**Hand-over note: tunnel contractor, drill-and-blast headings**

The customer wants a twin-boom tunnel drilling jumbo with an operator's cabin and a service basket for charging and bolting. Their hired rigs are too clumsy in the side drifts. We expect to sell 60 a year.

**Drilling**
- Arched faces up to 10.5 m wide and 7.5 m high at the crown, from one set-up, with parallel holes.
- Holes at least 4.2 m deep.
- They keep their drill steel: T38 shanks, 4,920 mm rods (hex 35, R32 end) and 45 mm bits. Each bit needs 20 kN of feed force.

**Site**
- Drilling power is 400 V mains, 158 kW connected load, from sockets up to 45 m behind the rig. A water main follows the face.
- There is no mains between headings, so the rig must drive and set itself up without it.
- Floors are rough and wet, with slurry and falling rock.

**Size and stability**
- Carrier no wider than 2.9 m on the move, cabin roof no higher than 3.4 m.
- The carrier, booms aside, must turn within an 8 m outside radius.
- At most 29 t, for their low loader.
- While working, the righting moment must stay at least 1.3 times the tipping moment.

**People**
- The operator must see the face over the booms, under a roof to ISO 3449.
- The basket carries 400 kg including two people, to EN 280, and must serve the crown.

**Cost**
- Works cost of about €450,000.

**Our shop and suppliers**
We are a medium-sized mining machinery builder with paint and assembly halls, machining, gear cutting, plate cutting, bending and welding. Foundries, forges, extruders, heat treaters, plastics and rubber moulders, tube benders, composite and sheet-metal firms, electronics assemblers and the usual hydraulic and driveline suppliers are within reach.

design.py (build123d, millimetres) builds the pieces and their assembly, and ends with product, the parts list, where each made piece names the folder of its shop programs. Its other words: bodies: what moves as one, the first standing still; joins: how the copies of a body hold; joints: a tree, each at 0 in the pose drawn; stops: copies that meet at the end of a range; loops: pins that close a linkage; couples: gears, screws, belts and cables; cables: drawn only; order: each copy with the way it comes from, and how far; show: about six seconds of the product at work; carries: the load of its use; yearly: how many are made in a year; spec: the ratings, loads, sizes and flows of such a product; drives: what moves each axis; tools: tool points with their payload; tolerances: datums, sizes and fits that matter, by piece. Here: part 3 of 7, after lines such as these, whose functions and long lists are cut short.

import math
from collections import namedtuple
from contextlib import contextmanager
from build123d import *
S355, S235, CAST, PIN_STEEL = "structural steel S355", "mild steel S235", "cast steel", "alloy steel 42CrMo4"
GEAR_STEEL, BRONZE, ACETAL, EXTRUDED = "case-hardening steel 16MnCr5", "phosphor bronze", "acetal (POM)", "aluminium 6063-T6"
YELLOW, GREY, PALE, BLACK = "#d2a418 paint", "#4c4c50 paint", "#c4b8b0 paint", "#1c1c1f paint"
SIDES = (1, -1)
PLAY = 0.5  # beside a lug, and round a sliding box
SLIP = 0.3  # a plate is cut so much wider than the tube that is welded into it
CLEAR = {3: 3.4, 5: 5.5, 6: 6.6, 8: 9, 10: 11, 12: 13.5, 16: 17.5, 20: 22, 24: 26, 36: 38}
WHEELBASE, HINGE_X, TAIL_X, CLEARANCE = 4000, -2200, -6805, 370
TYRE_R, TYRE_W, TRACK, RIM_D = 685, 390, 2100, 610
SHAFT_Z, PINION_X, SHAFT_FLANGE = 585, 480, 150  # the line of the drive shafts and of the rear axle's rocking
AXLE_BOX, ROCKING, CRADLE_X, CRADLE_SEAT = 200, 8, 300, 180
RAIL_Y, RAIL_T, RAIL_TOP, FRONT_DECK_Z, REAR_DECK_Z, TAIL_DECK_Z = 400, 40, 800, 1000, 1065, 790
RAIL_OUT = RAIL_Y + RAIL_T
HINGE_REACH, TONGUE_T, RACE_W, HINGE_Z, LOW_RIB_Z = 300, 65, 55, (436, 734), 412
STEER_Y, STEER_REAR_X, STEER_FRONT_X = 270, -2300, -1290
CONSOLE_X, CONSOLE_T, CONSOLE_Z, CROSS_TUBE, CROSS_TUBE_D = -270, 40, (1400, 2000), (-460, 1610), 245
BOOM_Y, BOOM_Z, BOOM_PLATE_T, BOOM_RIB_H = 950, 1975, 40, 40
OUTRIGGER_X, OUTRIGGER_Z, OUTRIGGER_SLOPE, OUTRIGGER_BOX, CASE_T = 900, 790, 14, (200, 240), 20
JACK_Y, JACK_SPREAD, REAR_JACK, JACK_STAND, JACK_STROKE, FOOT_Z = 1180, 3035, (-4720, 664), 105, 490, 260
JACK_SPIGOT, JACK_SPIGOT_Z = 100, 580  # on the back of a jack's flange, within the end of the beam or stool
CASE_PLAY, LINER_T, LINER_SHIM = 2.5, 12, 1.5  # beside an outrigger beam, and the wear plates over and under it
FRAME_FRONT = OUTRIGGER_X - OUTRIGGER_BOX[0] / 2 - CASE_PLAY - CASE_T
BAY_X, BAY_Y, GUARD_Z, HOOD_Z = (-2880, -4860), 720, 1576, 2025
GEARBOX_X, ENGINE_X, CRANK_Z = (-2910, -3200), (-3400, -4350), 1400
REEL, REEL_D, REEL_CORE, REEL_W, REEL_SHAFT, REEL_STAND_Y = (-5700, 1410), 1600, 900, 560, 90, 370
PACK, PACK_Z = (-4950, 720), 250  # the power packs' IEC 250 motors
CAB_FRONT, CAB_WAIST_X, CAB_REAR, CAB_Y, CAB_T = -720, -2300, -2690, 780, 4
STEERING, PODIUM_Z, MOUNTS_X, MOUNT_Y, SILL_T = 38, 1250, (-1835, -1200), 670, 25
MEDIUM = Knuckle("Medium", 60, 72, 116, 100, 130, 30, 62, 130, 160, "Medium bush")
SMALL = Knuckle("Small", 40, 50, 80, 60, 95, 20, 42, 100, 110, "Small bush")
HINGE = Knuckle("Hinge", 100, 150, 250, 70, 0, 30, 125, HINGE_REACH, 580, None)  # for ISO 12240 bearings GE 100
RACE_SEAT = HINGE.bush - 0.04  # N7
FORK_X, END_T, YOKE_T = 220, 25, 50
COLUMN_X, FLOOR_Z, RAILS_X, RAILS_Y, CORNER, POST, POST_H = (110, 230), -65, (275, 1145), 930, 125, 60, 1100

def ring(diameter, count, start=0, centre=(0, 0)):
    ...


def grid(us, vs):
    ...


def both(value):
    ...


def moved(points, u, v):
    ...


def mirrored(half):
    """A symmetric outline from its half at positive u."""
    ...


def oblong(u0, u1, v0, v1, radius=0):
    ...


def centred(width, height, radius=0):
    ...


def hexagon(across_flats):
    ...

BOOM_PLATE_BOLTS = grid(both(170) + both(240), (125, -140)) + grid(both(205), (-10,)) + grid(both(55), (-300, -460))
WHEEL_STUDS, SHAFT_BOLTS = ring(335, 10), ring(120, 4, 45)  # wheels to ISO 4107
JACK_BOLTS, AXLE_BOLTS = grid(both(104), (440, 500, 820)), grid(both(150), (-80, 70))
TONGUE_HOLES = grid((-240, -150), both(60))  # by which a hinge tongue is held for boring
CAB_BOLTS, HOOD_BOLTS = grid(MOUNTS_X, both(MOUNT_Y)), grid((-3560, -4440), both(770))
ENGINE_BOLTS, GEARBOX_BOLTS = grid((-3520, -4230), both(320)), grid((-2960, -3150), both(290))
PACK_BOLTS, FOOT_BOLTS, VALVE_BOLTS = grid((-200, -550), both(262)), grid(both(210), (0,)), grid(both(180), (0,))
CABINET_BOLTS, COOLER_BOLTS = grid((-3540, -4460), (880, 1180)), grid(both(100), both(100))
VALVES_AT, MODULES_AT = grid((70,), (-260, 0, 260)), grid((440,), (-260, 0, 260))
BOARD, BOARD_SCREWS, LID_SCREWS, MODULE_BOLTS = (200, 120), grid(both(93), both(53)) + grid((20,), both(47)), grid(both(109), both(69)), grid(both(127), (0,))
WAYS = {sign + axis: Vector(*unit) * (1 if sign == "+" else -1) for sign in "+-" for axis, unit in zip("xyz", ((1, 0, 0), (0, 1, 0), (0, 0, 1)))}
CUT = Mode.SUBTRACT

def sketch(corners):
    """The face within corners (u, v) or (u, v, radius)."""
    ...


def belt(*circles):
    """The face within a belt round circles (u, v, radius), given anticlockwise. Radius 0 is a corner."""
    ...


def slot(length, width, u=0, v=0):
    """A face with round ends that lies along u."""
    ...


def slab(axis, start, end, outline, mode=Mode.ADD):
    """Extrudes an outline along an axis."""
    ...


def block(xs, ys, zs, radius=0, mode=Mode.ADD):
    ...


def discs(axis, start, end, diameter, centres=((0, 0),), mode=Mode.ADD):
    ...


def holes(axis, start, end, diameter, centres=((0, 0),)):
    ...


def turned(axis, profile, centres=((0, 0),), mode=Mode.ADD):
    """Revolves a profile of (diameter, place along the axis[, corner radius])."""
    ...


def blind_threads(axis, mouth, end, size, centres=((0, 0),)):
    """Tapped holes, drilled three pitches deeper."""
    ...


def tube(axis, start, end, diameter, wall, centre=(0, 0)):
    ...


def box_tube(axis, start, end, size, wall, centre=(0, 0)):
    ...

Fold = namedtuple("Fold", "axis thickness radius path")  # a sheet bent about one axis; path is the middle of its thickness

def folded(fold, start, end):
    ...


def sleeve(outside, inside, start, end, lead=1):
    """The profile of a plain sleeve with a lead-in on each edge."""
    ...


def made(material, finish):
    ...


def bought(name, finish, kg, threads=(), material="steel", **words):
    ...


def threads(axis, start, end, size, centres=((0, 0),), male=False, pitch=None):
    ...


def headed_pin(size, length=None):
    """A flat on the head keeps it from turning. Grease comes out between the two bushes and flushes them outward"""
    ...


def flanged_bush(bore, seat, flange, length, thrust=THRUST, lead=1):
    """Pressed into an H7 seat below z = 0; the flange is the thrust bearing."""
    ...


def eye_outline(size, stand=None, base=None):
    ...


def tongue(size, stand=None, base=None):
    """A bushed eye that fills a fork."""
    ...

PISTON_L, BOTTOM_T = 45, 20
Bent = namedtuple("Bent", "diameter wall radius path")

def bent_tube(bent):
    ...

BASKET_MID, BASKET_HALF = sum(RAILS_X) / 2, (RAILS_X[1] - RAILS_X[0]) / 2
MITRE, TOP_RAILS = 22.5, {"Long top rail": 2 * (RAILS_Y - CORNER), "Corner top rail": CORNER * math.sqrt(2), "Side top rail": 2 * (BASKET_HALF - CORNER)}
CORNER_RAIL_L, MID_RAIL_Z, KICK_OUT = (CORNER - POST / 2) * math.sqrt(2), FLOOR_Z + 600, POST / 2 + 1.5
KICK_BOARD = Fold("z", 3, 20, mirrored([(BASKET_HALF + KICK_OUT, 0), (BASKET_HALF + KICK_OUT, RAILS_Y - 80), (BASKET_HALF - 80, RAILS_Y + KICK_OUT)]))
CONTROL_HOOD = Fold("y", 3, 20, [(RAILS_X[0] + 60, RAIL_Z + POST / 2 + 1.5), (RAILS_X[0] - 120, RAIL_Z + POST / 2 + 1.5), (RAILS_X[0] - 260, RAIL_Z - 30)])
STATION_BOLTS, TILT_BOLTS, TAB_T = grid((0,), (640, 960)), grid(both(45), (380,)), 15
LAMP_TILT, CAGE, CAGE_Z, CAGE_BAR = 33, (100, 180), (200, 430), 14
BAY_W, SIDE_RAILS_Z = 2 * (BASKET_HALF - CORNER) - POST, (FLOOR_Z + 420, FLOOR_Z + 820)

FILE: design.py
@made(S355, YELLOW)
def make_basket_column():
    with BuildPart() as p:
        box_tube("z", -150, 1030, (COLUMN_X[1] - COLUMN_X[0], 200), 10, (sum(COLUMN_X) / 2, 0))
        holes("x", COLUMN_X[1] - 10, COLUMN_X[1], 10, STATION_BOLTS)
        holes("x", COLUMN_X[1] - 10, COLUMN_X[1], 6, TILT_BOLTS)
    return p.part


@made(S355, YELLOW)
def make_basket_tongue():
    return tongue(MEDIUM, COLUMN_X[0])


@made(S355, PALE)
def make_floor_beam():
    with BuildPart() as p:
        box_tube("x", COLUMN_X[1], RAILS_X[1] + 40, (160, 80), 6, (0, FLOOR_Z - 45))
    return p.part


@made(S235, PALE)
def make_basket_floor():
    x, y = BASKET_MID - COLUMN_X[1], RAILS_Y + 45
    with BuildPart() as p:
        slab("z", FLOOR_Z - 5, FLOOR_Z, mirrored([(x - 120, -y, 30), (x, 120 - y, 30), (x, y - 120, 30), (x - 120, y, 30)]))
        holes("z", FLOOR_Z - 5, FLOOR_Z, 25, grid((-250, 0, 250), (-500, -250, 250, 500)))  # drains
    return p.part


def railing(length):
    with BuildPart() as p:
        box_tube("z", *both(length / 2), (POST, POST), 3)
    return p.part


@made(S235, PALE)
def make_basket_post():
    return railing(POST_H)


@made(S235, PALE)
def make_long_rail():
    return railing(2 * (RAILS_Y - CORNER) - POST)


@made(S235, PALE)
def make_side_rail():
    return railing(BAY_W)


@made(S235, PALE)
def make_rail_stub():
    return railing(120)


def top_rail(length):
    slant = POST * math.tan(math.radians(MITRE))
    with BuildPart() as p:
        box_tube("x", *both(length), (POST, POST), 3)
        slab("z", *both(POST), mirrored([(length / 2 - slant, -POST), (length / 2 + slant, POST)]), Mode.INTERSECT)
    return p.part


@made(S235, PALE)
def make_long_top_rail():
    return top_rail(TOP_RAILS["Long top rail"])


@made(S235, PALE)
def make_corner_top_rail():
    return top_rail(TOP_RAILS["Corner top rail"])


@made(S235, PALE)
def make_side_top_rail():
    return top_rail(TOP_RAILS["Side top rail"])


@made(S235, PALE)
def make_corner_rail():
    """Carries the middle rail across a cut corner, from the face of one post to that of the next."""
    with BuildPart() as p:
        box_tube("x", *both(CORNER_RAIL_L), (40, POST), 3)
        slab("z", *both(POST), mirrored([(CORNER_RAIL_L / 2 - 30, -30), (CORNER_RAIL_L / 2 + 30, 30)]), Mode.INTERSECT)
    return p.part


@made(S235, PALE)
def make_kick_board():
    with BuildPart() as p:
        folded(KICK_BOARD, FLOOR_Z, FLOOR_Z + 150)
    return p.part


@made(S355, YELLOW)
def make_harness_eye():
    """Takes one person's lanyard (EN 280); welded all round to the column"""
    reach, faces = 45, both(TAB_T / 2)
    with BuildPart() as p:
        slab("y", *faces, belt((0, -50, 0), (reach, 0, 31), (0, 50, 0)))
        holes("y", *faces, 32, [(reach, 0)])
    return p.part


# The two rails of the right end bay are a gate that swings inward, toward +y, under the top rail (EN 280).
# The hinges are drawn from their axis, stop and latch from the inner edge of the post against which it shuts
GATE_GAP, GATE_KNUCKLE, GATE_PIN, GATE_LEAF = 25, 22, 14, (45, 120, 4)
GATE_BAR_L, GATE_FACE = BAY_W - 2 * (GATE_GAP + POST), -GATE_KNUCKLE / 2


@made(S235, PALE)
def make_gate_bar():
    """Two stiles and two rails make the gate's frame."""
    return railing(GATE_BAR_L)


@made(S235, PALE)
def make_gate_stop():
    """Reaches from the post's outer face behind the gate, so that this can't swing out"""
    with BuildPart() as p:
        slab("y", -POST - 8, -POST, centred(2 * (GATE_GAP + 18), POST, 10))
    return p.part


GATE_HINGE = "self-closing weld-on spring hinge 22 x 120, 3 N m shut and 5 N m open"


def gate_leaf(side, knuckles):
    """Half a hinge: its knuckles, and its leaf toward that side of x."""
    reach, length, thickness = GATE_LEAF
    faces = (GATE_FACE, GATE_FACE + thickness)
    block((side * GATE_GAP / 2, side * reach), faces, both(length / 2))
    for ends in knuckles:
        block((0, side * reach), faces, ends)
        discs("z", *ends, GATE_KNUCKLE)


@bought(GATE_HINGE, PALE, 0.4)
def make_gate_hinge_pin():
    with BuildPart() as p:
        gate_leaf(1, [(end / 4, end / 2) for end in both(GATE_LEAF[1])])
        discs("z", *both(GATE_LEAF[1] / 2), GATE_PIN)
    return p.part


@bought(GATE_HINGE, PALE, 0.25)
def make_gate_hinge_socket():
    ends = both(GATE_LEAF[1] / 4 - 0.1)
    with BuildPart() as p:
        gate_leaf(-1, [ends])
        holes("z", *ends, GATE_PIN + 0.1)
    return p.part


SLAM_LATCH = "weld-on slam latch 80 x 32 x 20, with a sprung and bevelled 14 plunger and its knob"
PLUNGER, PLUNGER_Y, PLUNGER_STROKE, PLUNGER_STEM, PLUNGER_KNOB_X = 14, 8.5, 20, 8, -20


@bought(SLAM_LATCH, PALE, 0.27)
def make_gate_latch_case():
    with BuildPart() as p:
        block((-POST, 20), (0, 20), both(16))
        slab("x", 3 - POST, 20, moved(centred(PLUNGER + 0.2, PLUNGER + 0.2), PLUNGER_Y, 0), CUT)
        slab("y", PLUNGER_Y, 20, slot(PLUNGER_STROKE + PLUNGER_STEM + 0.2, PLUNGER_STEM + 0.2, PLUNGER_KNOB_X - PLUNGER_STROKE / 2), CUT)
    return p.part


@bought(SLAM_LATCH, "zinc steel", 0.14)
def make_gate_latch_plunger():
    """The closing gate pushes it back by its bevel, and it springs out over the stile's inner face."""
    tip, tail, (flat, back) = GATE_GAP + 16, PLUNGER_KNOB_X - 8, (PLUNGER_Y + y for y in both(PLUNGER / 2))
    with BuildPart() as p:
        slab("z", *both(PLUNGER / 2), [(tail, flat), (tip, flat), (tip, flat + 2), (tip - PLUNGER, back), (tail, back)])
        turned("y", [(0, PLUNGER_Y), (PLUNGER_STEM, PLUNGER_Y), (PLUNGER_STEM, 35), (20, 35), (20, 50, 5), (0, 50)], [(PLUNGER_KNOB_X, 0)])
    return p.part


@made(S235, YELLOW)
def make_control_hood():
    with BuildPart() as p:
        folded(CONTROL_HOOD, *both(RAILS_Y - CORNER))
    return p.part


@bought("basket control station 24 V with four levers, stop button and emergency lowering valve", YELLOW, 18)
def make_basket_station():
    x = COLUMN_X[1]
    with BuildPart() as p:
        slab("x", x, x + 8, oblong(-70, 70, 620, 980, 10))
        slab("y", -170, 170, [(x + 8, 670), (x + 190, 670), (x + 190, 860), (x + 8, 930)])
        discs("z", 860, 990, 16, grid((x + 130,), (-130, -80, 80, 130)))
        discs("x", x + 190, x + 215, 45, [(0, 790)])
        holes("x", x, x + 8, CLEAR[10], STATION_BOLTS)
    return p.part


@bought("two-channel safety inclinometer, 24 V, CANopen, IP67", "aluminium", 0.35)
def make_inclinometer():
    x, z = COLUMN_X[1], TILT_BOLTS[0][1]
    with BuildPart() as p:
        slab("x", x, x + 6, moved(centred(110, 60, 8), 0, z))
        slab("x", x + 6, x + 40, moved(centred(66, 60, 8), 0, z))
        discs("z", z + 30, z + 45, 12, [(x + 22, 0)])
        holes("x", x, x + 6, CLEAR[6], TILT_BOLTS)
    return p.part


@made(S235, PALE)
def make_lamp_tab():
    with BuildPart() as p:
        slab("z", -TAB_T, 0, belt((-110, -22, 0), (0, 0, 25), (-110, 22, 0)))
        holes("z", -TAB_T, 0, 12)
    return p.part


@bought("work lamp 24 V 70 W with guard", PALE, 1.8, threads("z", 0, -14, 12, male=True))
def make_work_lamp():
    with BuildPart() as p:
        discs("z", -14, 0, 12)
        discs("z", 0, 30, 30)
        slab("x", -45, 55, oblong(-80, 80, 30, 160, 20))
        for y in (-48, 0, 48):
            slab("x", 40, 55, oblong(y - 20, y + 20, 45, 145, 6), CUT)
    return p.part


@bought("caged work lamp 24 V 70 W, 180 x 100 x 430", PALE, 4.5, threads("z", 0, -14, 12, male=True), "aluminium")
def make_basket_lamp():
    (depth, width), (top, end) = CAGE, CAGE_Z
    with BuildPart() as p:
        discs("z", -14, 0, 12)
        slab("x", *both(depth / 2), mirrored([(45, 0, 15), (width / 2, 90, 40), (width / 2, top)]))
        turned("z", [(0, top), (56, top), (56, top + 110), (30, top + 135), (0, top + 135)])
        for x, y in grid(both((depth - CAGE_BAR) / 2), (0, *both((width - CAGE_BAR) / 2))):
            slab("z", top, end, moved(centred(CAGE_BAR, CAGE_BAR), x, y))
        slab("z", end - 20, end, centred(*CAGE))
        for side in SIDES:
            block(both(depth / 2 - CAGE_BAR), (side * CAGE_BAR / 2, side * (width / 2 - CAGE_BAR)), (end - 20, end), mode=CUT)
    return p.part


# ---------------------------------------------------------------- front frame and console

FRONT_WALL_X, REAR_WALL_X, STEER_WALL_X = HINGE_X + HINGE_REACH, HINGE_X - HINGE_REACH, STEER_FRONT_X + SMALL.stand
CONSOLE_BACK, SEAT_Z, AXLE_PAD_Y = CONSOLE_X - CONSOLE_T, TYRE_R + 125, 440
CONSOLE_SIDE = [(CONSOLE_BACK, CONSOLE_Z[1]), (-540, CONSOLE_Z[1]), (-630, 1830, 40)]
KNEE_RELIEF = (CONSOLE_BACK + 10, CONSOLE_Z[0] - 6)  # for the edge of the console's face, which stands on the knee
CONSOLE_KNEE = [(-120, 1220, 350), (CONSOLE_X, CONSOLE_Z[0]), (KNEE_RELIEF[0], CONSOLE_Z[0]), (*KNEE_RELIEF, 4), (CONSOLE_BACK, KNEE_RELIEF[1], 4)]
HINGE_WEB, HINGE_WEBS_Y, STOP_Y, STOP_T = (135, 25), (120, 215), (355, 380), 50
DOUBLER_T, CROSS_TUBE_Y, RIB_L = 30, 1200, 250
RIB_EARTH, CAB_EARTH, DECK_EARTH = (170, -330), (FRONT_WALL_X + 60, -200), (-4780, 600)  # earth studs
LOOM_AT, RETURN_AT = (350, 735), (358, 456)  # where the loom and the return hose pass the frames' walls


@made(S355, YELLOW)
def make_front_rail():
    notch = [(-200, CLEARANCE), (-200, SEAT_Z + 30), (200, SEAT_Z + 30), (200, CLEARANCE)]
    with BuildPart() as p:
        slab("y", *both(RAIL_T / 2), [(FRONT_WALL_X, CLEARANCE), *notch, (FRAME_FRONT, CLEARANCE), (FRAME_FRONT, 800), (600, 1020, 60), (260, 1220, 200), *CONSOLE_KNEE,
                                      *CONSOLE_SIDE, (-630, 1200, 150), (-1020, RAIL_TOP, 150), (FRONT_WALL_X, RAIL_TOP)])
        holes("y", *both(RAIL_T), CROSS_TUBE_D + SLIP, [CROSS_TUBE])
        slab("y", *both(RAIL_T), oblong(-1830, -1620, 520, 650, 60), CUT)
    return p.part


def hose_ways(x):
    for (y, z), diameter in ((LOOM_AT, 80), (RETURN_AT, 56)):
        holes("x", x, x + 25, diameter, grid(both(y), (z,)))


@made(S355, GREY)
def make_hinge_wall():
    with BuildPart() as p:
        slab("x", HINGE_REACH, HINGE_REACH + 25, oblong(-RAIL_Y, RAIL_Y, CLEARANCE, RAIL_TOP))
        slab("x", HINGE_REACH, HINGE_REACH + 25, oblong(-350, 350, SHAFT_Z - 80, SHAFT_Z + 80, 40), CUT)
        hose_ways(HINGE_REACH)
    return p.part


@made(S355, GREY)
def make_frame_wall():
    with BuildPart() as p:
        slab("x", 0, 25, oblong(-RAIL_Y, RAIL_Y, CLEARANCE, RAIL_TOP))
        holes("x", 0, 25, 200, [(0, SHAFT_Z)])
        hose_ways(0)
    return p.part


@made(S355, GREY)
def make_frame_rib():
    """Leads a hinge plate's pull past the wall into the rails"""
    with BuildPart() as p:
        block((0, RIB_L), both(RAIL_Y), both(10))
        holes("z", -10, 10, 10, [RIB_EARTH])
    return p.part


@made(S355, GREY)
def make_hinge_web():
    """Backs a wall between the upper and the lower hinge plates"""
    depth, thickness = HINGE_WEB
    with BuildPart() as p:
        slab("y", *both(thickness / 2), oblong(HINGE_REACH + 25, HINGE_REACH + 25 + depth, LOW_RIB_Z + 10, RAIL_TOP - 20))
    return p.part


@made(S355, GREY)
def make_steering_stop():
    """At full lock it meets its fellow on the other frame, face to face"""
    slant = math.tan(math.radians(STEERING / 2))
    with BuildPart() as p:
        slab("z", *both(STOP_T / 2), [(HINGE_REACH, STOP_Y[0]), (HINGE_REACH, RAIL_OUT), (RAIL_OUT * slant, RAIL_OUT), (STOP_Y[1] * slant, STOP_Y[1])])
    return p.part


def hinge_plate(thickness, bore):
    slab("z", *both(thickness / 2), eye_outline(HINGE))
    holes("z", *both(thickness), bore)


@made(S355, GREY)
def make_hinge_cheek():
    with BuildPart() as p:
        hinge_plate(HINGE.lug, HINGE.pin)
    return p.part


@made(S355, GREY)
def make_hinge_tongue():
    """The two tongues' shoulders face each other, and so locate the bearings both ways."""
    with BuildPart() as p:
        hinge_plate(TONGUE_T, HINGE.bush - 10)
        holes("z", -RACE_W / 2, TONGUE_T, RACE_SEAT)
        holes("z", *both(TONGUE_T), CLEAR[8], TONGUE_HOLES)
    return p.part


HINGE_BEARING, HINGE_BALL = "sealed spherical plain bearing GE 100 ES-2RS, 100 x 150 x 70, C 610 kN, C0 3050 kN", 130


@bought(HINGE_BEARING, "steel", 2.4)
def make_hinge_race():
    with BuildPart() as p:
        turned("z", sleeve(HINGE.bush, HINGE.pin, *both(RACE_W / 2)))
        Sphere(HINGE_BALL / 2 + 0.1, mode=CUT)
    return p.part


@bought(HINGE_BEARING, "steel", 2)
def make_hinge_ball():
    with BuildPart() as p:
        Sphere(HINGE_BALL / 2)
        discs("z", *both(HINGE.width / 2), HINGE.bush, mode=Mode.INTERSECT)
        holes("z", *both(HINGE.width), HINGE.pin)
    return p.part


@made(PIN_STEEL, "zinc steel")
def make_hinge_pin():
    return headed_pin(HINGE)


@made(S355, GREY)
def make_steering_tongue():
    return tongue(SMALL, STEER_REAR_X - REAR_WALL_X)


@made(S355, GREY)
def make_cab_deck():
    with BuildPart() as p:
        block((FRONT_WALL_X + 25, STEER_WALL_X), both(RAIL_Y), (RAIL_TOP - 20, RAIL_TOP))
        block((FRONT_WALL_X + 160, STEER_WALL_X - 160), both(240), (RAIL_TOP - 20, RAIL_TOP), 60, CUT)
        holes("z", RAIL_TOP - 20, RAIL_TOP, 10, [CAB_EARTH])
        holes("z", RAIL_TOP - 20, RAIL_TOP, 64, grid((STEER_FRONT_X,), both(STEER_Y)))
    return p.part


@made(S355, YELLOW)
def make_front_deck():
    faces = (FRONT_DECK_Z - 15, FRONT_DECK_Z)
    with BuildPart() as p:
        block((-600, 590), both(RAIL_Y), faces)
        block((-520, -260), both(330), faces, 60, CUT)
        holes("z", *faces, 12, [hole for x, y in VALVES_AT for hole in moved(VALVE_BOLTS, x, y)])
        holes("z", *faces, 8, [hole for x, y in MODULES_AT for hole in moved(MODULE_BOLTS, x, y)])
    return p.part


@made(S355, GREY)
def make_axle_seat():
    with BuildPart() as p:
        block(both(200), both(120), (SEAT_Z, SEAT_Z + 30), 20)
        holes("z", SEAT_Z, SEAT_Z + 30, 24, AXLE_BOLTS)
    return p.part


@made(S355, YELLOW)
def make_console_face():
    low, high = CONSOLE_Z
    with BuildPart() as p:
        slab("x", CONSOLE_BACK, CONSOLE_X, mirrored([(1255, low, 40), (1255, 2150, 60), (655, 2150, 60), (575, high, 60), (375, high, 60), (295, 2150, 60)]))
        holes("x", CONSOLE_BACK, CONSOLE_X, 24, [hole for y in (-BOOM_Y, 0, BOOM_Y) for hole in moved(BOOM_PLATE_BOLTS, y, BOOM_Z)])
    return p.part


@made(S355, YELLOW)
def make_console_rib():
    with BuildPart() as p:
        slab("y", -12.5, 12.5, [(CONSOLE_BACK, CONSOLE_Z[0]), *CONSOLE_SIDE, (-630, CONSOLE_Z[0], 40)])
        holes("y", -12.5, 12.5, CROSS_TUBE_D + SLIP, [CROSS_TUBE])
    return p.part


@made(S355, YELLOW)
def make_console_doubler():
    """Doubles the rail where the booms' moment comes down into it"""
    with BuildPart() as p:
        slab("y", *both(DOUBLER_T / 2), [(CONSOLE_BACK, 780, 40), (120, 1100, 40), (120, CONSOLE_KNEE[0][1]), *CONSOLE_KNEE, *CONSOLE_SIDE,
                                         (-630, 1200, 150), (-900, 920, 40), (-900, 780, 40)])
        holes("y", *both(DOUBLER_T), CROSS_TUBE_D + SLIP, [CROSS_TUBE])
    return p.part


@made(S355, YELLOW)
def make_console_tube():
    with BuildPart() as p:
        tube("y", *both(CROSS_TUBE_Y), CROSS_TUBE_D, 20, CROSS_TUBE)
    return p.part


@made(S235, YELLOW)
def make_console_cap():
    with BuildPart() as p:
        discs("y", -3, 3, CROSS_TUBE_D - 16, [CROSS_TUBE])
    return p.part


@made(S355, YELLOW)
def make_console_top():
    with BuildPart() as p:
        block((-550, CONSOLE_BACK), both(1160), (CONSOLE_Z[1], CONSOLE_Z[1] + 20))
    return p.part


FRONT_GUARD = Fold("y", 5, 30, [(-330, CONSOLE_Z[0] - 2.5), (-600, CONSOLE_Z[0] - 2.5), (-1150, 562.5), (-1800, 562.5)])


@made(S235, GREY)
def make_front_mudguard():
    """Its foot is the step to the cabin."""
    with BuildPart() as p:
        folded(FRONT_GUARD, *both(215))
        holes("z", 500, 600, 40, grid(range(-1720, -1200, 110), (-130, 0, 130)))
    return p.part


@made(S235, GREY)
def make_step_arm():
    with BuildPart() as p:
        box_tube("y", RAIL_OUT, 1230, (60, 80), 5, (0, 520))
    return p.part


# ---------------------------------------------------------------- outriggers and jacks

SLOPE, CASE_Y = math.radians(OUTRIGGER_SLOPE), 980
BEAM_END = (JACK_Y - JACK_STAND - END_T) / math.cos(SLOPE)
CASE_ROOF, CASE_X, LINER_BOLTS = OUTRIGGER_BOX[1] / 2 + PLAY + LINER_T + LINER_SHIM, (60, 880), grid((250, 800), both(52))
SPREAD_X, SPREAD_Z = 150, CASE_ROOF + CASE_T + 50


@made(S355, YELLOW)
def make_outrigger_wall():
    apex = OUTRIGGER_Z + 165
    with BuildPart() as p:
        slab("x", *both(CASE_T / 2), mirrored([(0, CLEARANCE + 140, 200), (CASE_Y - 70, CLEARANCE + 20), (CASE_Y, round(apex - CASE_Y * math.tan(SLOPE))), (0, apex, 200)]))
    return p.part


def case_plate(width, faces, hole):
    with BuildPart() as p:
        block(CASE_X, both(width / 2), faces)
        holes("z", *faces, hole, LINER_BOLTS)
    return p.part


@made(S355, YELLOW)
def make_outrigger_guide():
    return case_plate(OUTRIGGER_BOX[0] + 2 * CASE_PLAY, both(CASE_T / 2), CLEAR[12])


@made(S355, YELLOW)
def make_outrigger_tie():
    """Closes the case's roof between the two upper guides, so that it bears the frame's twist as a box"""
    _, y, z = (outrigger_frame(1) * Pos(CASE_X[0], 0, CASE_ROOF)).position
    with BuildPart() as p:
        block(both(OUTRIGGER_BOX[0] / 2 + CASE_PLAY), both(y - SLIP), (z, z + CASE_T))
    return p.part


@made("wear steel 450 HB", "steel")
def make_outrigger_liner():
    return case_plate(150, (CASE_ROOF - LINER_SHIM - LINER_T, CASE_ROOF - LINER_SHIM), 12)


@made("stainless steel 304", "stainless steel")
def make_liner_shim():
    """Chosen from 0.5 to 3 thick, to suit the beam as rolled."""
    return case_plate(150, (CASE_ROOF - LINER_SHIM, CASE_ROOF), CLEAR[12])


@made(S355, YELLOW)
def make_tow_eye():
    with BuildPart() as p:
        slab("y", -10, 10, belt((0, -75, 0), (45, 0, 42), (0, 75, 0)))
        holes("y", -10, 10, 40, [(45, 0)])
    return p.part


@made(S355, GREY)
def make_outrigger_beam():
    lean = OUTRIGGER_BOX[1] * math.tan(SLOPE)
    with BuildPart() as p:
        box_tube("x", 60, BEAM_END + lean, OUTRIGGER_BOX, 12)
        slab("y", *both(OUTRIGGER_BOX[0]), [(BEAM_END + lean, -OUTRIGGER_BOX[1]), (BEAM_END + lean, OUTRIGGER_BOX[1]), (BEAM_END - lean, OUTRIGGER_BOX[1])], CUT)
    return p.part


def spread_bracket(foot):
    with BuildPart() as p:
        slab("x", 0, END_T, mirrored([(70, foot), (50, SPREAD_Z + 48, 30)]))
        holes("x", 0, END_T, CLEAR[36], [(0, SPREAD_Z)])
    return p.part


@made(S355, YELLOW)
def make_spread_anchor():
    return spread_bracket(CASE_ROOF + CASE_T)


@made(S355, GREY)
def make_spread_bracket():
    return spread_bracket(OUTRIGGER_BOX[1] / 2)


@made(S355, GREY)
def make_jack_plate():
    faces = (-JACK_STAND - END_T, -JACK_STAND)
    with BuildPart() as p:
        slab("y", *faces, oblong(-135, 135, CLEARANCE, 870, 20))
        holes("y", *faces, 20, JACK_BOLTS)
        holes("y", *faces, JACK_SPIGOT, [(0, JACK_SPIGOT_Z)])
    return p.part


@made(S355, GREY)
def make_jack_stool():
    with BuildPart() as p:
        box_tube("y", RAIL_OUT - REAR_JACK[1], -JACK_STAND - END_T, OUTRIGGER_BOX, 12, (0, 630))
    return p.part


JACK, JACK_BORE, JACK_TOP = "hydraulic jack cylinder 125/100 x 490, 250 bar, with spigoted side flange, ball end and pilot check valve", 125, 1030
BALL_D, BALL_H, FOOT_H, FOOT_DRAIN = 80, 60, 95, 24
FOOT_PINS, SOCKET_BORE = grid(both(38), (BALL_H + 25,)), BALL_D + 0.2
FOOT_PROFILE = [(FOOT_DRAIN, 0), (214, 0), (220, 3), (220, 30), (130, BALL_H), (130, FOOT_H - 2), (126, FOOT_H), (SOCKET_BORE + 2, FOOT_H), (SOCKET_BORE, FOOT_H - 1),
                (SOCKET_BORE, BALL_H), (FOOT_DRAIN, BALL_H - math.sqrt(SOCKET_BORE ** 2 - FOOT_DRAIN ** 2) / 2)]


@bought(JACK, GREY, 68)
def make_jack_barrel():
    """Its spigot bears the whole thrust in the jack plate's reamed bore; the bolts only hold the flange to the plate."""
    gland, spigot, end = JACK_TOP - 30 - PISTON_L - JACK_STROKE, JACK_SPIGOT - 0.1, 1 - JACK_STAND - END_T
    with BuildPart() as p:
        turned("z", [(0, CLEARANCE), (156, CLEARANCE), (156, JACK_TOP - 10), (136, JACK_TOP), (0, JACK_TOP)])
        slab("y", -JACK_STAND, END_T - JACK_STAND, oblong(-130, 130, CLEARANCE + 20, 860, 20))
        turned("y", [(0, end), (spigot - 2, end), (spigot, end + 1), (spigot, -JACK_STAND), (0, -JACK_STAND)], [(0, JACK_SPIGOT_Z)])
        block(both(45), (END_T - JACK_STAND, -60), (CLEARANCE + 40, 840))
        holes("z", CLEARANCE, gland, 100.2)
        holes("z", gland, JACK_TOP - 30, JACK_BORE)
        holes("y", -JACK_STAND, END_T - JACK_STAND, CLEAR[20], JACK_BOLTS)
    return p.part


@bought(JACK, "chrome", 41)
def make_jack_rod():
    centre = FOOT_Z + BALL_H
    with BuildPart() as p:
        with Locations((0, 0, centre)):
            Sphere(BALL_D / 2)
        discs("z", centre, centre + 48, 56)
        discs("z", centre + 48, JACK_TOP - 30, 100)
        discs("z", JACK_TOP - 30 - PISTON_L, JACK_TOP - 30, JACK_BORE - 0.2)
    return p.part


@made(S355, GREY)
def make_jack_foot():
    """It rocks on the rod's ball to lie flat on the ground; two pins keep it on."""
    with BuildPart() as p:
        turned("z", FOOT_PROFILE)
        with Locations((0, 0, BALL_H)):
            Sphere(SOCKET_BORE / 2, mode=CUT)
        holes("x", *both(BALL_D), 10, FOOT_PINS)
    return p.part


# ---------------------------------------------------------------- rear frame

ROCK = math.radians(ROCKING)
ROCK_STOP = SHAFT_Z + (TYRE_R + AXLE_BOX / 2 - SHAFT_Z) / math.cos(ROCK) + RAIL_OUT * math.tan(ROCK)
CRADLE_BOLTS = grid((CRADLE_X + 25,), (470, 570, 670, 770))
TAIL_END, BUMPER_TOP, REAR_RIB_X = -6660, 940, REAR_WALL_X - 25 - RIB_L
SERVICES_AT = {"Compressor": (-3700, 570), "Water booster": (-3700, -570), "Battery": (-4400, 590)}
RADIATOR_X, EXHAUST_AT, WATER_AT, DECK_WAY = -4560, (-4420, 200), (-4080, -310), (-3320, 310)
REAR_VALVE_X, BRAKE_VALVE_AT, BRAKE_BOLTS = -4750, (-3085, -460), grid(both(115), (0,))
PTO_X, PTO_Z, PUMP_SPIGOT = -3080, 1740, 101.6  # SAE B flange
PUMP_BOLTS = grid(both(73), (PTO_Z,))


@made(S355, GREY)
def make_rear_rail():
    x, deck = -WHEELBASE, REAR_DECK_Z - 15
    with BuildPart() as p:
        slab("y", *both(RAIL_T / 2), [(REAR_WALL_X, CLEARANCE), (REAR_WALL_X, RAIL_TOP), (-2680, RAIL_TOP, 100), (BAY_X[0], deck), (BAY_X[1], deck),
                                      (BAY_X[1], TAIL_DECK_Z - 20), (TAIL_END, TAIL_DECK_Z - 20), (TAIL_END, 700), (-5750, 450, 400), (-4500, CLEARANCE + 30),
                                      (x - 170, CLEARANCE + 30), (x - 170, ROCK_STOP, 50), (x + 170, ROCK_STOP, 50), (x + 170, CLEARANCE)])
        holes("y", *both(RAIL_T), CLEAR[24], [(x + end * u, z) for end in SIDES for u, z in CRADLE_BOLTS])
        holes("y", *both(RAIL_T), 40, [(BAY_X[1], TAIL_DECK_Z - 20)])  # a cope for the tail deck's edge
    return p.part


@made(S355, GREY)
def make_engine_deck():
    faces = (REAR_DECK_Z - 15, REAR_DECK_Z)
    with BuildPart() as p:
        block(BAY_X, both(BAY_Y + 6), faces)
        block((GEARBOX_X[0] + 10, GEARBOX_X[1] - 10), both(230), faces, 20, CUT)
        holes("z", *faces, 20, ENGINE_BOLTS + GEARBOX_BOLTS)
        holes("z", *faces, 12, [hole for x, y in (SERVICES_AT["Compressor"], SERVICES_AT["Battery"]) for side in SIDES for hole in moved(FOOT_BOLTS, x, side * y)])
        holes("z", *faces, 12, grid((RADIATOR_X,), both(420)))
        holes("z", *faces, 12, moved(BRAKE_BOLTS, *BRAKE_VALVE_AT) + [(REAR_VALVE_X, y) for y, _ in VALVE_BOLTS])
        holes("z", *faces, 130, [EXHAUST_AT, WATER_AT])
        holes("z", *faces, 170, grid(DECK_WAY[:1], both(DECK_WAY[1])))
        holes("z", *faces, 10, [DECK_EARTH])
        holes("z", *faces, GLAND_D, grid(FUEL_AT[:1], both(FUEL_AT[1])))
    return p.part


@made(S355, GREY)
def make_tail_deck():
    faces = (TAIL_DECK_Z - 20, TAIL_DECK_Z)
    with BuildPart() as p:
        slab("z", *faces, [(x, y, *r) for y, x, *r in mirrored([(1130, BAY_X[1], 20), (1090, -5600, 300), (880, -6370, 60), (480, TAIL_END, 60)])])
        block((REEL[0] - 620, REEL[0] + 620), both(REEL_W / 2 + 30), faces, 20, CUT)
        holes("z", *faces, 20, [hole for side in SIDES for hole in moved(PACK_BOLTS, PACK[0], side * PACK[1])])
        holes("z", *faces, CLEAR[12], TAIL_BOLTS)
    return p.part


@made(S355, GREY)
def make_bumper():
    with BuildPart() as p:
        slab("x", TAIL_END - 25, TAIL_END, oblong(-470, 470, 690, BUMPER_TOP, 30))
    return p.part


@made(S355, GREY)
def make_hitch_jaw():
    with BuildPart() as p:
        slab("z", -12.5, 12.5, belt((TAIL_END - 25, -130, 0), (TAIL_END - 25, 130, 0), (TAIL_X + 55, 0, 55)))
        holes("z", -12.5, 12.5, 45, [(TAIL_X + 55, 0)])
    return p.part


REAR_GUARD = Bent(76, 6, 200, [(-6580, y, z) for y, z in mirrored([(420, TAIL_DECK_Z), (420, 1840)])])


@made(S235, GREY)
def make_rear_guard():
    return bent_tube(REAR_GUARD)


@made(S355, GREY)
def make_axle_cradle():
    with BuildPart() as p:
        slab("x", CRADLE_X, CRADLE_X + 50, oblong(-RAIL_Y, RAIL_Y, 420, 820))
        holes("x", CRADLE_X, CRADLE_X + 50, CRADLE_SEAT, [(0, SHAFT_Z)])
        for side in SIDES:
            blind_threads("y", side * RAIL_Y, side * (RAIL_Y - 46), 24, CRADLE_BOLTS)
    return p.part


@made(BRONZE, "bronze")
def make_cradle_bush():
    return flanged_bush(160.2, CRADLE_SEAT, 200, 48, 5)


TANK_X, TANK_BOX, GLAND_D = (-3200, -2650), (300, 350), 18
TANK_Z, FUEL_AT = CLEARANCE + 20 + TANK_BOX[1] / 2, (-3100, RAIL_OUT + TANK_BOX[0] / 2)
OIL_X, OIL_BOX = (-4510, -3490), (440, 640)  # 250 l of oil
# Ports for both power packs, the rear valve's return and the drain behind; for both coolers, the carrier pump and the brake valve's return in front
SUCTION_PORTS, RETURN_PORT, DRAIN_PORT = grid((100,), (-236, -111)), (-60, -150), (-120, -270)
FRONT_PORTS = [(-20, -236), (0, -120), (100, -236), (-150, -236)]
Cock = namedtuple("Cock", "bore hole body length")
SUCTION_COCK, TANK_COCK = Cock(60, 76, 104, 140), Cock(38, 50, 72, 100)
MANHOLE_AT, MANHOLE_D = (0, 125), (240, 320)
MANHOLE_BOLTS = ring(282, 8, 0, MANHOLE_AT)


@made(S235, GREY)
def make_fuel_tank():
    with BuildPart() as p:
        box_tube("x", *TANK_X, TANK_BOX, 6)
        holes("z", 0, TANK_BOX[1], 36, [(TANK_X[1] - 110, 0)])
        holes("z", 0, TANK_BOX[1], GLAND_D, [(FUEL_AT[0], 0)])
    return p.part


def tank_end(size, *ports):
    with BuildPart() as p:
        slab("x", -3, 3, centred(*size, 12))
        for diameter, centres in ports:
            holes("x", -3, 3, diameter, centres)
    return p.part


@made(S235, GREY)
def make_fuel_tank_end():
    return tank_end(TANK_BOX)


@made(S235, YELLOW)
def make_oil_tank():
    with BuildPart() as p:
        box_tube("x", *OIL_X, OIL_BOX, 6)
        holes("z", 0, OIL_BOX[1], 36, [(OIL_X[0] + 110, 0)])
        holes("y", -OIL_BOX[0], 0, 36, [(OIL_X[0] + 110, 220)])
    return p.part


@made(S235, YELLOW)
def make_oil_tank_end():
    return tank_end(OIL_BOX, (SUCTION_COCK.hole, SUCTION_PORTS), (TANK_COCK.hole, [RETURN_PORT, DRAIN_PORT]))


@made(S235, YELLOW)
def make_oil_tank_front():
    return tank_end(OIL_BOX, (TANK_COCK.hole, FRONT_PORTS), (MANHOLE_D[0], [MANHOLE_AT]))


@made(S235, YELLOW)
def make_tank_baffle():
    """The returning oil rises over it and sheds its air"""
    y, z = (side / 2 - 6 for side in OIL_BOX)
    with BuildPart() as p:
        slab("x", -2, 2, mirrored([(y - 40, -z), (y, 40 - z), (y, 60)]))
    return p.part

def manhole_plate(start, end, hole, opening=True):
    with BuildPart() as p:
        discs("x", start, end, MANHOLE_D[1], [MANHOLE_AT])
        holes("x", start, end, hole, MANHOLE_BOLTS)
        if opening:
            holes("x", start, end, MANHOLE_D[0], [MANHOLE_AT])
    return p.part


@made(S235, YELLOW)
def make_tank_ring():
    return manhole_plate(3, 18, 10)


@made("rubber NBR", "black rubber")
def make_tank_gasket():
    return manhole_plate(18, 18 + GASKET_T, CLEAR[10])


@made(S235, YELLOW)
def make_tank_lid():
    return manhole_plate(18 + 0.8 * GASKET_T, 28 + 0.8 * GASKET_T, CLEAR[10], False)


def cock(size):
    """Its collar is welded to the tank at z = 0, and the hose's union goes on its nose."""
    nose = size.bore + 12
    with BuildPart() as p:
        turned("z", [(size.bore, -6), (size.hole - 1, -6), (size.hole - 1, 0), (size.body, 0), (size.body, size.length - 50), (nose, size.length - 35), (nose, size.length), (size.bore, size.length)])
        discs("y", -size.body / 2 - 16, 3 - size.body / 2, 18, [(0, 28)])
        slab("y", -size.body / 2 - 22, -size.body / 2 - 16, oblong(-11, 11, 15, size.length - 10, 8))
    return p.part


@bought("weld-in ball cock DN 65 with hose union", "zinc steel", 3.2)
def make_suction_cock():
    return cock(SUCTION_COCK)


@bought("weld-in ball cock DN 40 with hose union", "zinc steel", 1.3)
def make_tank_cock():
    return cock(TANK_COCK)


@bought("weld-in drain cock DN 40, shut by a screw cap", "zinc steel", 1.5)
def make_drain_cock():
    with BuildPart() as p:
        add(cock(TANK_COCK))
        slab("z", TANK_COCK.length - 20, TANK_COCK.length + 6, hexagon(60))
    return p.part


@bought("oil sight glass M36x1.5 with level and temperature switch, 24 V", "zinc steel", 0.2, threads("z", 0, -14, 36, male=True, pitch=1.5))
def make_level_gauge():
    with BuildPart() as p:
        discs("z", -14, 0, 36)
        slab("z", 0, 10, hexagon(46))
        holes("z", 8, 10, 32)
    return p.part


@bought("filler breather M36x1.5", GREY, 0.6, threads("z", 0, -14, 36, male=True, pitch=1.5))
def make_filler_cap():
    with BuildPart() as p:
        turned("z", [(0, -14), (36, -14), (36, 0), (70, 0), (70, 70), (180, 70), (170, 125, 40), (0, 125)])
    return p.part


# ---------------------------------------------------------------- driveline

FRONT_AXLE, REAR_AXLE = (f"{end} drive axle with planetary hubs, wet disc brakes and spring parking brake" for end in ("limited-slip", "rocking"))
HUB_FACE, BRAKE_END = TRACK / 2 + 30, 950


def axle_housing():
    """About the wheels' axis, with the pinion toward +x."""
    drop = SHAFT_Z - TYRE_R
    slab("y", *both(760), centred(AXLE_BOX, AXLE_BOX, 30))
    turned("y", [(0, -270), (290, -270), (440, -110), (440, 110), (290, 270), (0, 270)])
    for side in SIDES:
        turned("y", [(d, side * y) for d, y in ((0, 700), (290, 700), (420, 790), (420, BRAKE_END), (150, BRAKE_END), (150, 1130), (190, 1130), (190, 1160), (0, 1160))])
    discs("x", 0, PINION_X, 160, [(0, drop)])
    holes("x", PINION_X - 25, PINION_X, 12, moved(SHAFT_BOLTS, 0, drop))


PINION_THREADS = threads("x", PINION_X, PINION_X - 25, 12, moved(SHAFT_BOLTS, 0, SHAFT_Z - TYRE_R))


@bought(FRONT_AXLE, GREY, 760, PINION_THREADS)
def make_front_axle():
    with BuildPart() as p:
        axle_housing()
        for side in SIDES:
            block(both(190), (side * (AXLE_PAD_Y - 115), side * (AXLE_PAD_Y + 115)), (SEAT_Z - TYRE_R - 35, SEAT_Z - TYRE_R), 20)
            holes("z", 0, SEAT_Z, CLEAR[24], [(x, side * (AXLE_PAD_Y + y)) for x, y in AXLE_BOLTS])
    return p.part


@bought(REAR_AXLE, GREY, 780, PINION_THREADS)
def make_rear_axle():
    with BuildPart() as p:
        axle_housing()
        discs("x", *both(CRADLE_X - 5.2), 210, [(0, SHAFT_Z - TYRE_R)])
        discs("x", -CRADLE_X - 55, 0, 160, [(0, SHAFT_Z - TYRE_R)])
    return p.part


def wheel_hub():
    with BuildPart() as p:
        turned("y", [(150.2, BRAKE_END + 0.2), (400, BRAKE_END + 0.2), (400, HUB_FACE), (280.8, HUB_FACE), (280.8, 1203), (256, 1215), (0, 1215),
                     (0, 1161), (192, 1161), (192, 1129.8), (150.2, 1129.8)])
        discs("y", HUB_FACE, HUB_FACE + 48, 22, WHEEL_STUDS)
        discs("y", 1215, 1223, 20, ring(200, 6))
    return p.part


HUB_THREADS = threads("y", HUB_FACE, HUB_FACE + 48, 22, WHEEL_STUDS, male=True, pitch=1.5)


@bought(FRONT_AXLE, GREY, 120, HUB_THREADS)
def make_front_hub():
    return wheel_hub()


@bought(REAR_AXLE, GREY, 120, HUB_THREADS)
def make_rear_hub():
    return wheel_hub()


WHEEL = "wheel 10.00-24 with mining tyre 14.00 R24"


@bought(WHEEL, "#77736e paint", 95)
def make_rim():
    with BuildPart() as p:
        turned("y", [(281, 30), (RIM_D - 24, 30), (RIM_D - 24, -150), (690, -150), (690, -135), (RIM_D, -135), (RIM_D, 135), (690, 135), (690, 150),
                     (RIM_D - 12, 150), (RIM_D - 24, 144), (RIM_D - 24, 62), (RIM_D - 58, 45), (281, 45)])
        holes("y", 30, 45, 26, WHEEL_STUDS)
    return p.part


@bought(WHEEL, "black rubber", 190, material="rubber")
def make_tyre():
    half, tread = TYRE_W / 2, 2 * TYRE_R
    wall = [(135, RIM_D), (135, 700), (half - 24, 810), (half - 6, 920), (half, 1040), (half - 3, 1180), (half - 14, 1300), (half - 35, tread)]
    groove = [(-25, 15), (25, 15), (95, half + 5), (35, half + 5)]
    with BuildPart() as p:
        turned("y", [(d, y) for y, d in mirrored(wall)])
        grooves = [Rot(0, 18 * k + 4.5 * side, 0) * Pos(0, 0, TYRE_R - 38) * sketch([(x, side * y) for x, y in groove][::side]) for k in range(20) for side in SIDES]
        extrude(grooves, 50, mode=CUT)
    return p.part


def shaft_flange(x, inward):
    discs("x", x, x + 12 * inward, SHAFT_FLANGE)
    holes("x", x, x + 12 * inward, CLEAR[12], SHAFT_BOLTS)


MAIN_SHAFT, REAR_SHAFT = "cardan shaft 4 kNm with its joint on the steering axis", "slip shaft 4 kNm"


@bought(MAIN_SHAFT, BLACK, 38)
def make_front_shaft():
    with BuildPart() as p:
        shaft_flange(-PINION_X - HINGE_X, -1)
        turned("x", [(0, 0), (36, 0), (36, 110), (76, 150), (76, -PINION_X - HINGE_X), (0, -PINION_X - HINGE_X)])
        Sphere(50)
    return p.part


@bought(MAIN_SHAFT, BLACK, 20)
def make_middle_shaft():
    with BuildPart() as p:
        shaft_flange(GEARBOX_X[0] - HINGE_X, 1)
        turned("x", [(0, GEARBOX_X[0] - HINGE_X), (76, GEARBOX_X[0] - HINGE_X), (76, -100), (124, -50), (124, 18), (0, 18)])
        Sphere(50.2, mode=CUT)
    return p.part


REAR_SHAFT_L = GEARBOX_X[1] + WHEELBASE - PINION_X


@bought(REAR_SHAFT, BLACK, 7)
def make_slip_sleeve():
    with BuildPart() as p:
        shaft_flange(REAR_SHAFT_L, -1)
        tube("x", 100, REAR_SHAFT_L - 12, 76, 13)
    return p.part


@bought(REAR_SHAFT, BLACK, 6)
def make_slip_stub():
    with BuildPart() as p:
        shaft_flange(0, 1)
        discs("x", 12, REAR_SHAFT_L - 60, 49.8)
    return p.part


@bought("powershift transmission with torque converter, drop box, pump drive and 24 V shift valve", GREY, 520,
        threads("x", PTO_X, PTO_X + 25, 12, PUMP_BOLTS) + [t for x, inward in zip(GEARBOX_X, (-25, 25)) for t in threads("x", x, x + inward, 12, moved(SHAFT_BOLTS, 0, SHAFT_Z))])
def make_transmission():
    with BuildPart() as p:
        slab("x", *GEARBOX_X, belt((0, SHAFT_Z, 130), (0, CRANK_Z, 235)))
        slab("x", PTO_X, GEARBOX_X[0] - 20, belt((0, CRANK_Z, 150), (0, PTO_Z, 105)))
        holes("x", PTO_X, PTO_X + 12, PUMP_SPIGOT, [(0, PTO_Z)])
        holes("x", PTO_X, PTO_X + 45, 22.3, [(0, PTO_Z)])
        holes("x", PTO_X, PTO_X + 25, 12, PUMP_BOLTS)
        turned("x", [(0, GEARBOX_X[1]), (380, GEARBOX_X[1]), (470, ENGINE_X[0] + 20), (470, ENGINE_X[0]), (0, ENGINE_X[0])], [(0, CRANK_Z)])
        block((GEARBOX_X[0] - 10, GEARBOX_X[1] + 10), both(330), (REAR_DECK_Z, REAR_DECK_Z + 25), 20)
        holes("z", REAR_DECK_Z, REAR_DECK_Z + 25, CLEAR[20], GEARBOX_BOLTS)
        for x, inward in zip(GEARBOX_X, (-25, 25)):
            holes("x", x, x + inward, 12, moved(SHAFT_BOLTS, 0, SHAFT_Z))
    return p.part


@bought("tandem gear pump 32 + 11 cm3, 210 bar, SAE B flange and spline", GREY, 19)
def make_carrier_pump():
    """The diesel turns it whenever it runs: 68 l/min for steering, jacks, reel and booms, and 23 l/min for the brakes"""
    with BuildPart() as p:
        slab("x", PTO_X - 14, PTO_X, belt((-73, PTO_Z, 16), (0, PTO_Z - 1, 62), (73, PTO_Z, 16), (0, PTO_Z + 1, 62)))
        slab("x", PTO_X - 260, PTO_X - 14, moved(centred(110, 140, 35), 0, PTO_Z))
        discs("x", PTO_X, PTO_X + 10, PUMP_SPIGOT - 0.05, [(0, PTO_Z)])
        discs("x", PTO_X, PTO_X + 41, 22.2, [(0, PTO_Z)])
        holes("x", PTO_X - 14, PTO_X, CLEAR[12], PUMP_BOLTS)
    return p.part


DIESEL = "four-cylinder turbo diesel motor 115 kW at 2300 rpm, 24 V starter and alternator, on rubber mounts"


def crank_profile(play=0):
    wheel, tail = ENGINE_X[0] - 10, ENGINE_X[1] + 30
    return [(0, wheel + play), (400 + play, wheel + play), (400 + play, wheel - 35 - play), (85 + play, wheel - 35 - play), (85 + play, tail - play), (0, tail - play)]


@bought(DIESEL, "steel", 70)
def make_crankshaft():
    with BuildPart() as p:
        turned("x", crank_profile())
    return p.part


@bought(DIESEL, GREY, 490)
def make_diesel_engine():
    front, back = ENGINE_X
    with BuildPart() as p:
        slab("x", front - 60, back, mirrored([(150, REAR_DECK_Z + 20), (235, 1300, 40), (235, 1500, 40), (140, 1620), (140, 1900, 40)]))
        discs("x", front, front - 60, 480, [(0, CRANK_Z)])
        discs("x", back, back - 60, 200, [(0, CRANK_Z), (0, 1680)])
        discs("x", front - 200, back + 200, 110, [(-190, 1760), (190, 1760)])
        for x in {x for x, _ in ENGINE_BOLTS}:
            block((x - 50, x + 50), both(360), (REAR_DECK_Z, REAR_DECK_Z + 25), 20)
        holes("z", REAR_DECK_Z, REAR_DECK_Z + 25, CLEAR[20], ENGINE_BOLTS)
        turned("x", crank_profile(0.2), [(0, CRANK_Z)], CUT)
        holes("x", front, front - 10, 360, [(0, CRANK_Z)])
    return p.part


@bought("radiator and charge air cooler with fan", BLACK, 70)
def make_radiator():
    with BuildPart() as p:
        block(both(70), both(445), (0, 12), 10)
        slab("x", -70, 70, oblong(-385, 385, 12, 860, 20))
        holes("x", 40, 70, 640, [(0, 450)])
        holes("z", 0, 15, CLEAR[12], grid((0,), both(420)))
    return p.part


def unit_foot(bolts, width):
    block(both(max(x for x, _ in bolts) + 22), both(width / 2), (0, 15), 10)
    holes("z", 0, 15, CLEAR[12], bolts)


@bought("screw compressor 26 l/s at 9 bar with hydraulic motor and drill oiler", GREY, 110)
def make_compressor():
    with BuildPart() as p:
        unit_foot(FOOT_BOLTS, 240)
        slab("x", -175, 40, oblong(-115, 115, 10, 300, 50))
        turned("z", [(0, 15), (130, 15), (130, 405), (80, 430), (0, 430)], [(110, 0)])
    return p.part


@bought("water booster pump 250 l/min, 15 bar, with hydraulic motor", GREY, 60)
def make_water_booster():
    with BuildPart() as p:
        unit_foot(FOOT_BOLTS, 220)
        turned("z", [(0, 15), (200, 15), (200, 110), (150, 130), (150, 350), (100, 360), (100, 470), (0, 470)])
        discs("x", -170, 170, 70, [(0, 65)])
    return p.part


@bought("battery 12 V 125 Ah in its tray", "black plastic", 38)
def make_battery():
    with BuildPart() as p:
        unit_foot(FOOT_BOLTS, 190)
        block(both(175), both(87), (15, 250), 8)
        discs("z", 250, 270, 18, grid(both(140), (50,)))
    return p.part


@bought("battery terminal clamp with 300 A fuse", "#b02018 plastic", 0.4)
def make_battery_fuse():
    with BuildPart() as p:
        block((60, 165), (25, 75), (250, 285), 6)
        discs("z", 285, 305, 40, [(90, 50)])
        holes("z", 250, 270, 18, [(140, 50)])
    return p.part


SWITCH_AT, SWITCH_BOLTS = (110, 1470), grid((0,), both(68))  # on the left tail wall, in reach from the ground


@bought("battery main switch 24 V 300 A in a sealed box", "#b02018 plastic", 0.9)
def make_battery_switch():
    with BuildPart() as p:
        slab("x", 0, 12, centred(70, 160, 10))
        slab("x", 0, 70, centred(100, 100, 10))
        discs("y", 50, 62, 44, [(40, 0)])
        block((33, 47), (62, 85), both(36), 4)
        holes("x", 0, 12, CLEAR[8], SWITCH_BOLTS)
    return p.part


@bought("power pack: motor 400 V 75 kW with percussion, positioning and rotation pumps and their check valves, 250 bar", GREY, 690)
def make_power_pack():
    with BuildPart() as p:
        turned("x", [(0, 0), (390, 0), (440, -25), (440, -130), (470, -130), (470, -640), (400, -660), (260, -800), (240, -800), (240, -1050), (170, -1050), (170, -1260), (0, -1260)], [(0, PACK_Z)])
        block((-150, -600), both(290), (0, 25), 20)
        block((-170, -580), both(150), (25, 100))
        block((-180, -420), both(110), (PACK_Z, PACK_Z + 340), 15)
        holes("z", 0, 25, CLEAR[20], PACK_BOLTS)
    return p.part


def valve_bank():
    with BuildPart() as p:
        unit_foot(VALVE_BOLTS, 200)
        block(both(150), both(95), (15, 150), 6)
        discs("z", 150, 215, 45, grid(range(-120, 121, 60), both(50)))
    return p.part


@bought("proportional valve bank, ten sections, 250 bar, 24 V", GREY, 75)
def make_valve_bank():
    return valve_bank()


@bought("valve bank, five sections with pressure limiters and two inlet check valves, 250 bar, 24 V, CANopen", GREY, 48)
def make_rear_valve():
    """Works both rear jacks, the reel, the compressor and the water booster"""
    return valve_bank()


@bought("steering priority and brake charging valve with two accumulators of 1.4 l, relief, check and 24 V parking brake valves", GREY, 26)
def make_brake_valve():
    with BuildPart() as p:
        unit_foot(BRAKE_BOLTS, 180)
        block(both(90), both(85), (15, 110), 6)
        turned("z", [(0, 110), (36, 110), (36, 125), (100, 125, 25), (100, 340, 40), (0, 340)], grid(both(51), (-25,)))
    return p.part


# ---------------------------------------------------------------- hoods

REAR_GUARD_Y = (BAY_Y + 6, 1255)
MUDGUARD = Fold("y", 6, 30, [(760, 620), (760, 1330), (530, GUARD_Z - 3), (-530, GUARD_Z - 3), (-760, 1330), (-760, 1080)])
ENGINE_HOOD = Fold("x", 4, 20, mirrored([(795, GUARD_Z + 2), (BAY_Y + 2, GUARD_Z + 2), (BAY_Y + 2, HOOD_Z - 110), (BAY_Y - 110, HOOD_Z - 2)]))
TAIL_SIDE = Fold("z", 3, 20, [(BAY_X[1] - 10, 1115), (-5600, 1075), (-6361.5, 865), (-6361.5, 440)])
TAIL_SLOPE, SHELF_Z, COOLER_AT, COOLER_BOX, COOLER_H = 7.5, 1480, (-3040, 950), (300, 300), (570, 730)
COOLER_SHELF, SHELF_END = Fold("y", 8, 25, [(-160, -4), (176, -4), (176, -165)]), COOLER_AT[1] - REAR_GUARD_Y[0]
WATER_UNIONS, WATER_PORT = grid((0,), both(30)), (COOLER_AT[0], 1320)  # under each cooler, and in the wall beside it
TAIL_TOP = Pos(BAY_X[1] - 10, 0, HOOD_Z - 4) * Rot(0, -TAIL_SLOPE, 0)
CLEANER_AT = (-3250, -250)
TAIL_WALL_X, TAIL_WALL_Y = (TAIL_SIDE.path[0][0], TAIL_SIDE.path[0][0] + 8), 925
TAIL_PORTS_Z, WALL_PORTS, WALL_PORT_D = (1660, 1785, 1910), ((-3290, 1500), (-4770, 1500)), 110  # ways for cables and hoses
TAIL_FLARE = (Vector(TAIL_SIDE.path[0]) - Vector(TAIL_SIDE.path[1])).get_angle(WAYS["+x"])
HOOD_TABS = {side: (Pos(TAIL_WALL_X[0], side * TAIL_SIDE.path[0][1], TAIL_DECK_Z) * Rot(0, 0, side * (90 + TAIL_FLARE)) * Pos(-36.5, side * 50, 0),
                    Pos(TAIL_SIDE.path[-1][0] + 36.5, side * 520, TAIL_DECK_Z) * Rot(0, 0, 180)) for side in SIDES}
TAIL_BOLTS = [(tab.position.X, tab.position.Y) for tabs in HOOD_TABS.values() for tab in tabs]
HATCH_X, HATCH_Y, HATCH_HINGE, CABINET_EAVES = (-4320, -3660), (-270, 485), (540, HOOD_Z + 14), (810, 2425)
HATCH_LOCK = (sum(HATCH_X) / 2, HATCH_Y[0] + 40)


@made(S355, GREY)
def make_wheel_wall():
    with BuildPart() as p:
        slab("y", -4, 4, oblong(BAY_X[1], BAY_X[0], REAR_DECK_Z, GUARD_Z))
        for x in range(-4350, -3600, 70):
            slab("y", -4, 4, oblong(x - 15, x + 15, 1300, 1520, 12), CUT)
        holes("y", -4, 4, WALL_PORT_D, (*WALL_PORTS, WATER_PORT))
    return p.part


@made(S235, GREY)
def make_rear_mudguard():
    middle = sum(REAR_GUARD_Y) / 2
    with BuildPart() as p:
        folded(MUDGUARD, *both(REAR_GUARD_Y[1] - middle))
        for side in SIDES:
            holes("z", GUARD_Z - 6, GUARD_Z, CLEAR[10], [(x + WHEELBASE, side * (y - middle)) for x, y in HOOD_BOLTS + CABINET_BOLTS if y > 0])
    return p.part


@made(S235, YELLOW)
def make_engine_hood():
    with BuildPart() as p:
        folded(ENGINE_HOOD, *BAY_X)
        for x in range(-4800, -4400, 60):
            block((x, x + 30), both(380), (HOOD_Z - 5, HOOD_Z), 12, CUT)
        holes("z", HOOD_Z - 5, HOOD_Z, CLEAR[12], moved(FOOT_BOLTS, *CLEANER_AT))
        holes("z", GUARD_Z, GUARD_Z + ENGINE_HOOD.thickness, CLEAR[10], HOOD_BOLTS)
        holes("z", HOOD_Z - 5, HOOD_Z, 120, [CLEANER_AT])
        block(HATCH_X, HATCH_Y, (HOOD_Z - 5, HOOD_Z), 40, CUT)
    return p.part


@made(S235, YELLOW)
def make_engine_hatch():
    """For the daily checks of engine, compressor and drill oiler. A lock keeps it shut; open, it rests on the switch cabinet, 36 degrees past upright."""
    with BuildPart() as p:
        block((HATCH_X[0] - 25, HATCH_X[1] + 25), (HATCH_Y[0] - 25, HATCH_Y[1] + 25), (HOOD_Z, HOOD_Z + CAB_T), 40)
        holes("z", HOOD_Z, HOOD_Z + CAB_T, 20 + SLIP, [HATCH_LOCK])
    return p.part


@made(S235, YELLOW)
def make_bay_wall():
    with BuildPart() as p:
        slab("x", BAY_X[0] - 4, BAY_X[0], mirrored([(BAY_Y - 2, REAR_DECK_Z), (BAY_Y - 2, HOOD_Z - 113, 20), (BAY_Y - 112, HOOD_Z - 5, 20)]))
    return p.part


@bought("air cleaner with cyclone pre-filter", GREY, 16, threads("z", 0, 20, 12, FOOT_BOLTS))
def make_air_cleaner():
    with BuildPart() as p:
        turned("x", [(0, -330), (120, -330), (120, -270), (250, -270), (270, -260), (270, 220), (290, 220), (290, 285), (260, 300), (0, 300)], [(0, 185)])
        for x, _ in FOOT_BOLTS:
            block((x - 20, x + 20), both(80), (0, 100))
        discs("z", 0, 100, 130)
        holes("z", 0, 20, 12, FOOT_BOLTS)
    return p.part


def under_tail_lid(x):
    return TAIL_TOP.position.Z + (x - TAIL_TOP.position.X) * math.tan(math.radians(TAIL_SLOPE))


@made(S235, YELLOW)
def make_left_tail_side():
    with BuildPart() as p:
        folded(TAIL_SIDE, TAIL_DECK_Z, HOOD_Z)
        slab("y", 0, 1200, [(-4800, under_tail_lid(-4800)), (-4800, 2100), (-6400, 2100), (-6400, under_tail_lid(-6400))], CUT)
        for x in range(-5500, -4950, 70):
            slab("y", 1000, 1200, oblong(x, x + 24, 1000, 1200, 10), CUT)
    return p.part


@made(S235, YELLOW)
def make_right_tail_side():
    left = make_left_tail_side()
    with BuildPart() as p:
        mirror(left, Plane.XZ)
    return p.part


@made(S235, YELLOW)
def make_tail_lid():
    """The cable reel stands out through its slot."""
    half = [(1125, 5), (1085, -738, 200), (873, -1512, 30), (REEL_W / 2 + 40, -1512), (REEL_W / 2 + 40, -190, 40)]
    with BuildPart() as p:
        slab("z", 0, 3, [(x, y, *r) for y, x, *r in mirrored(half)])
    return p.part
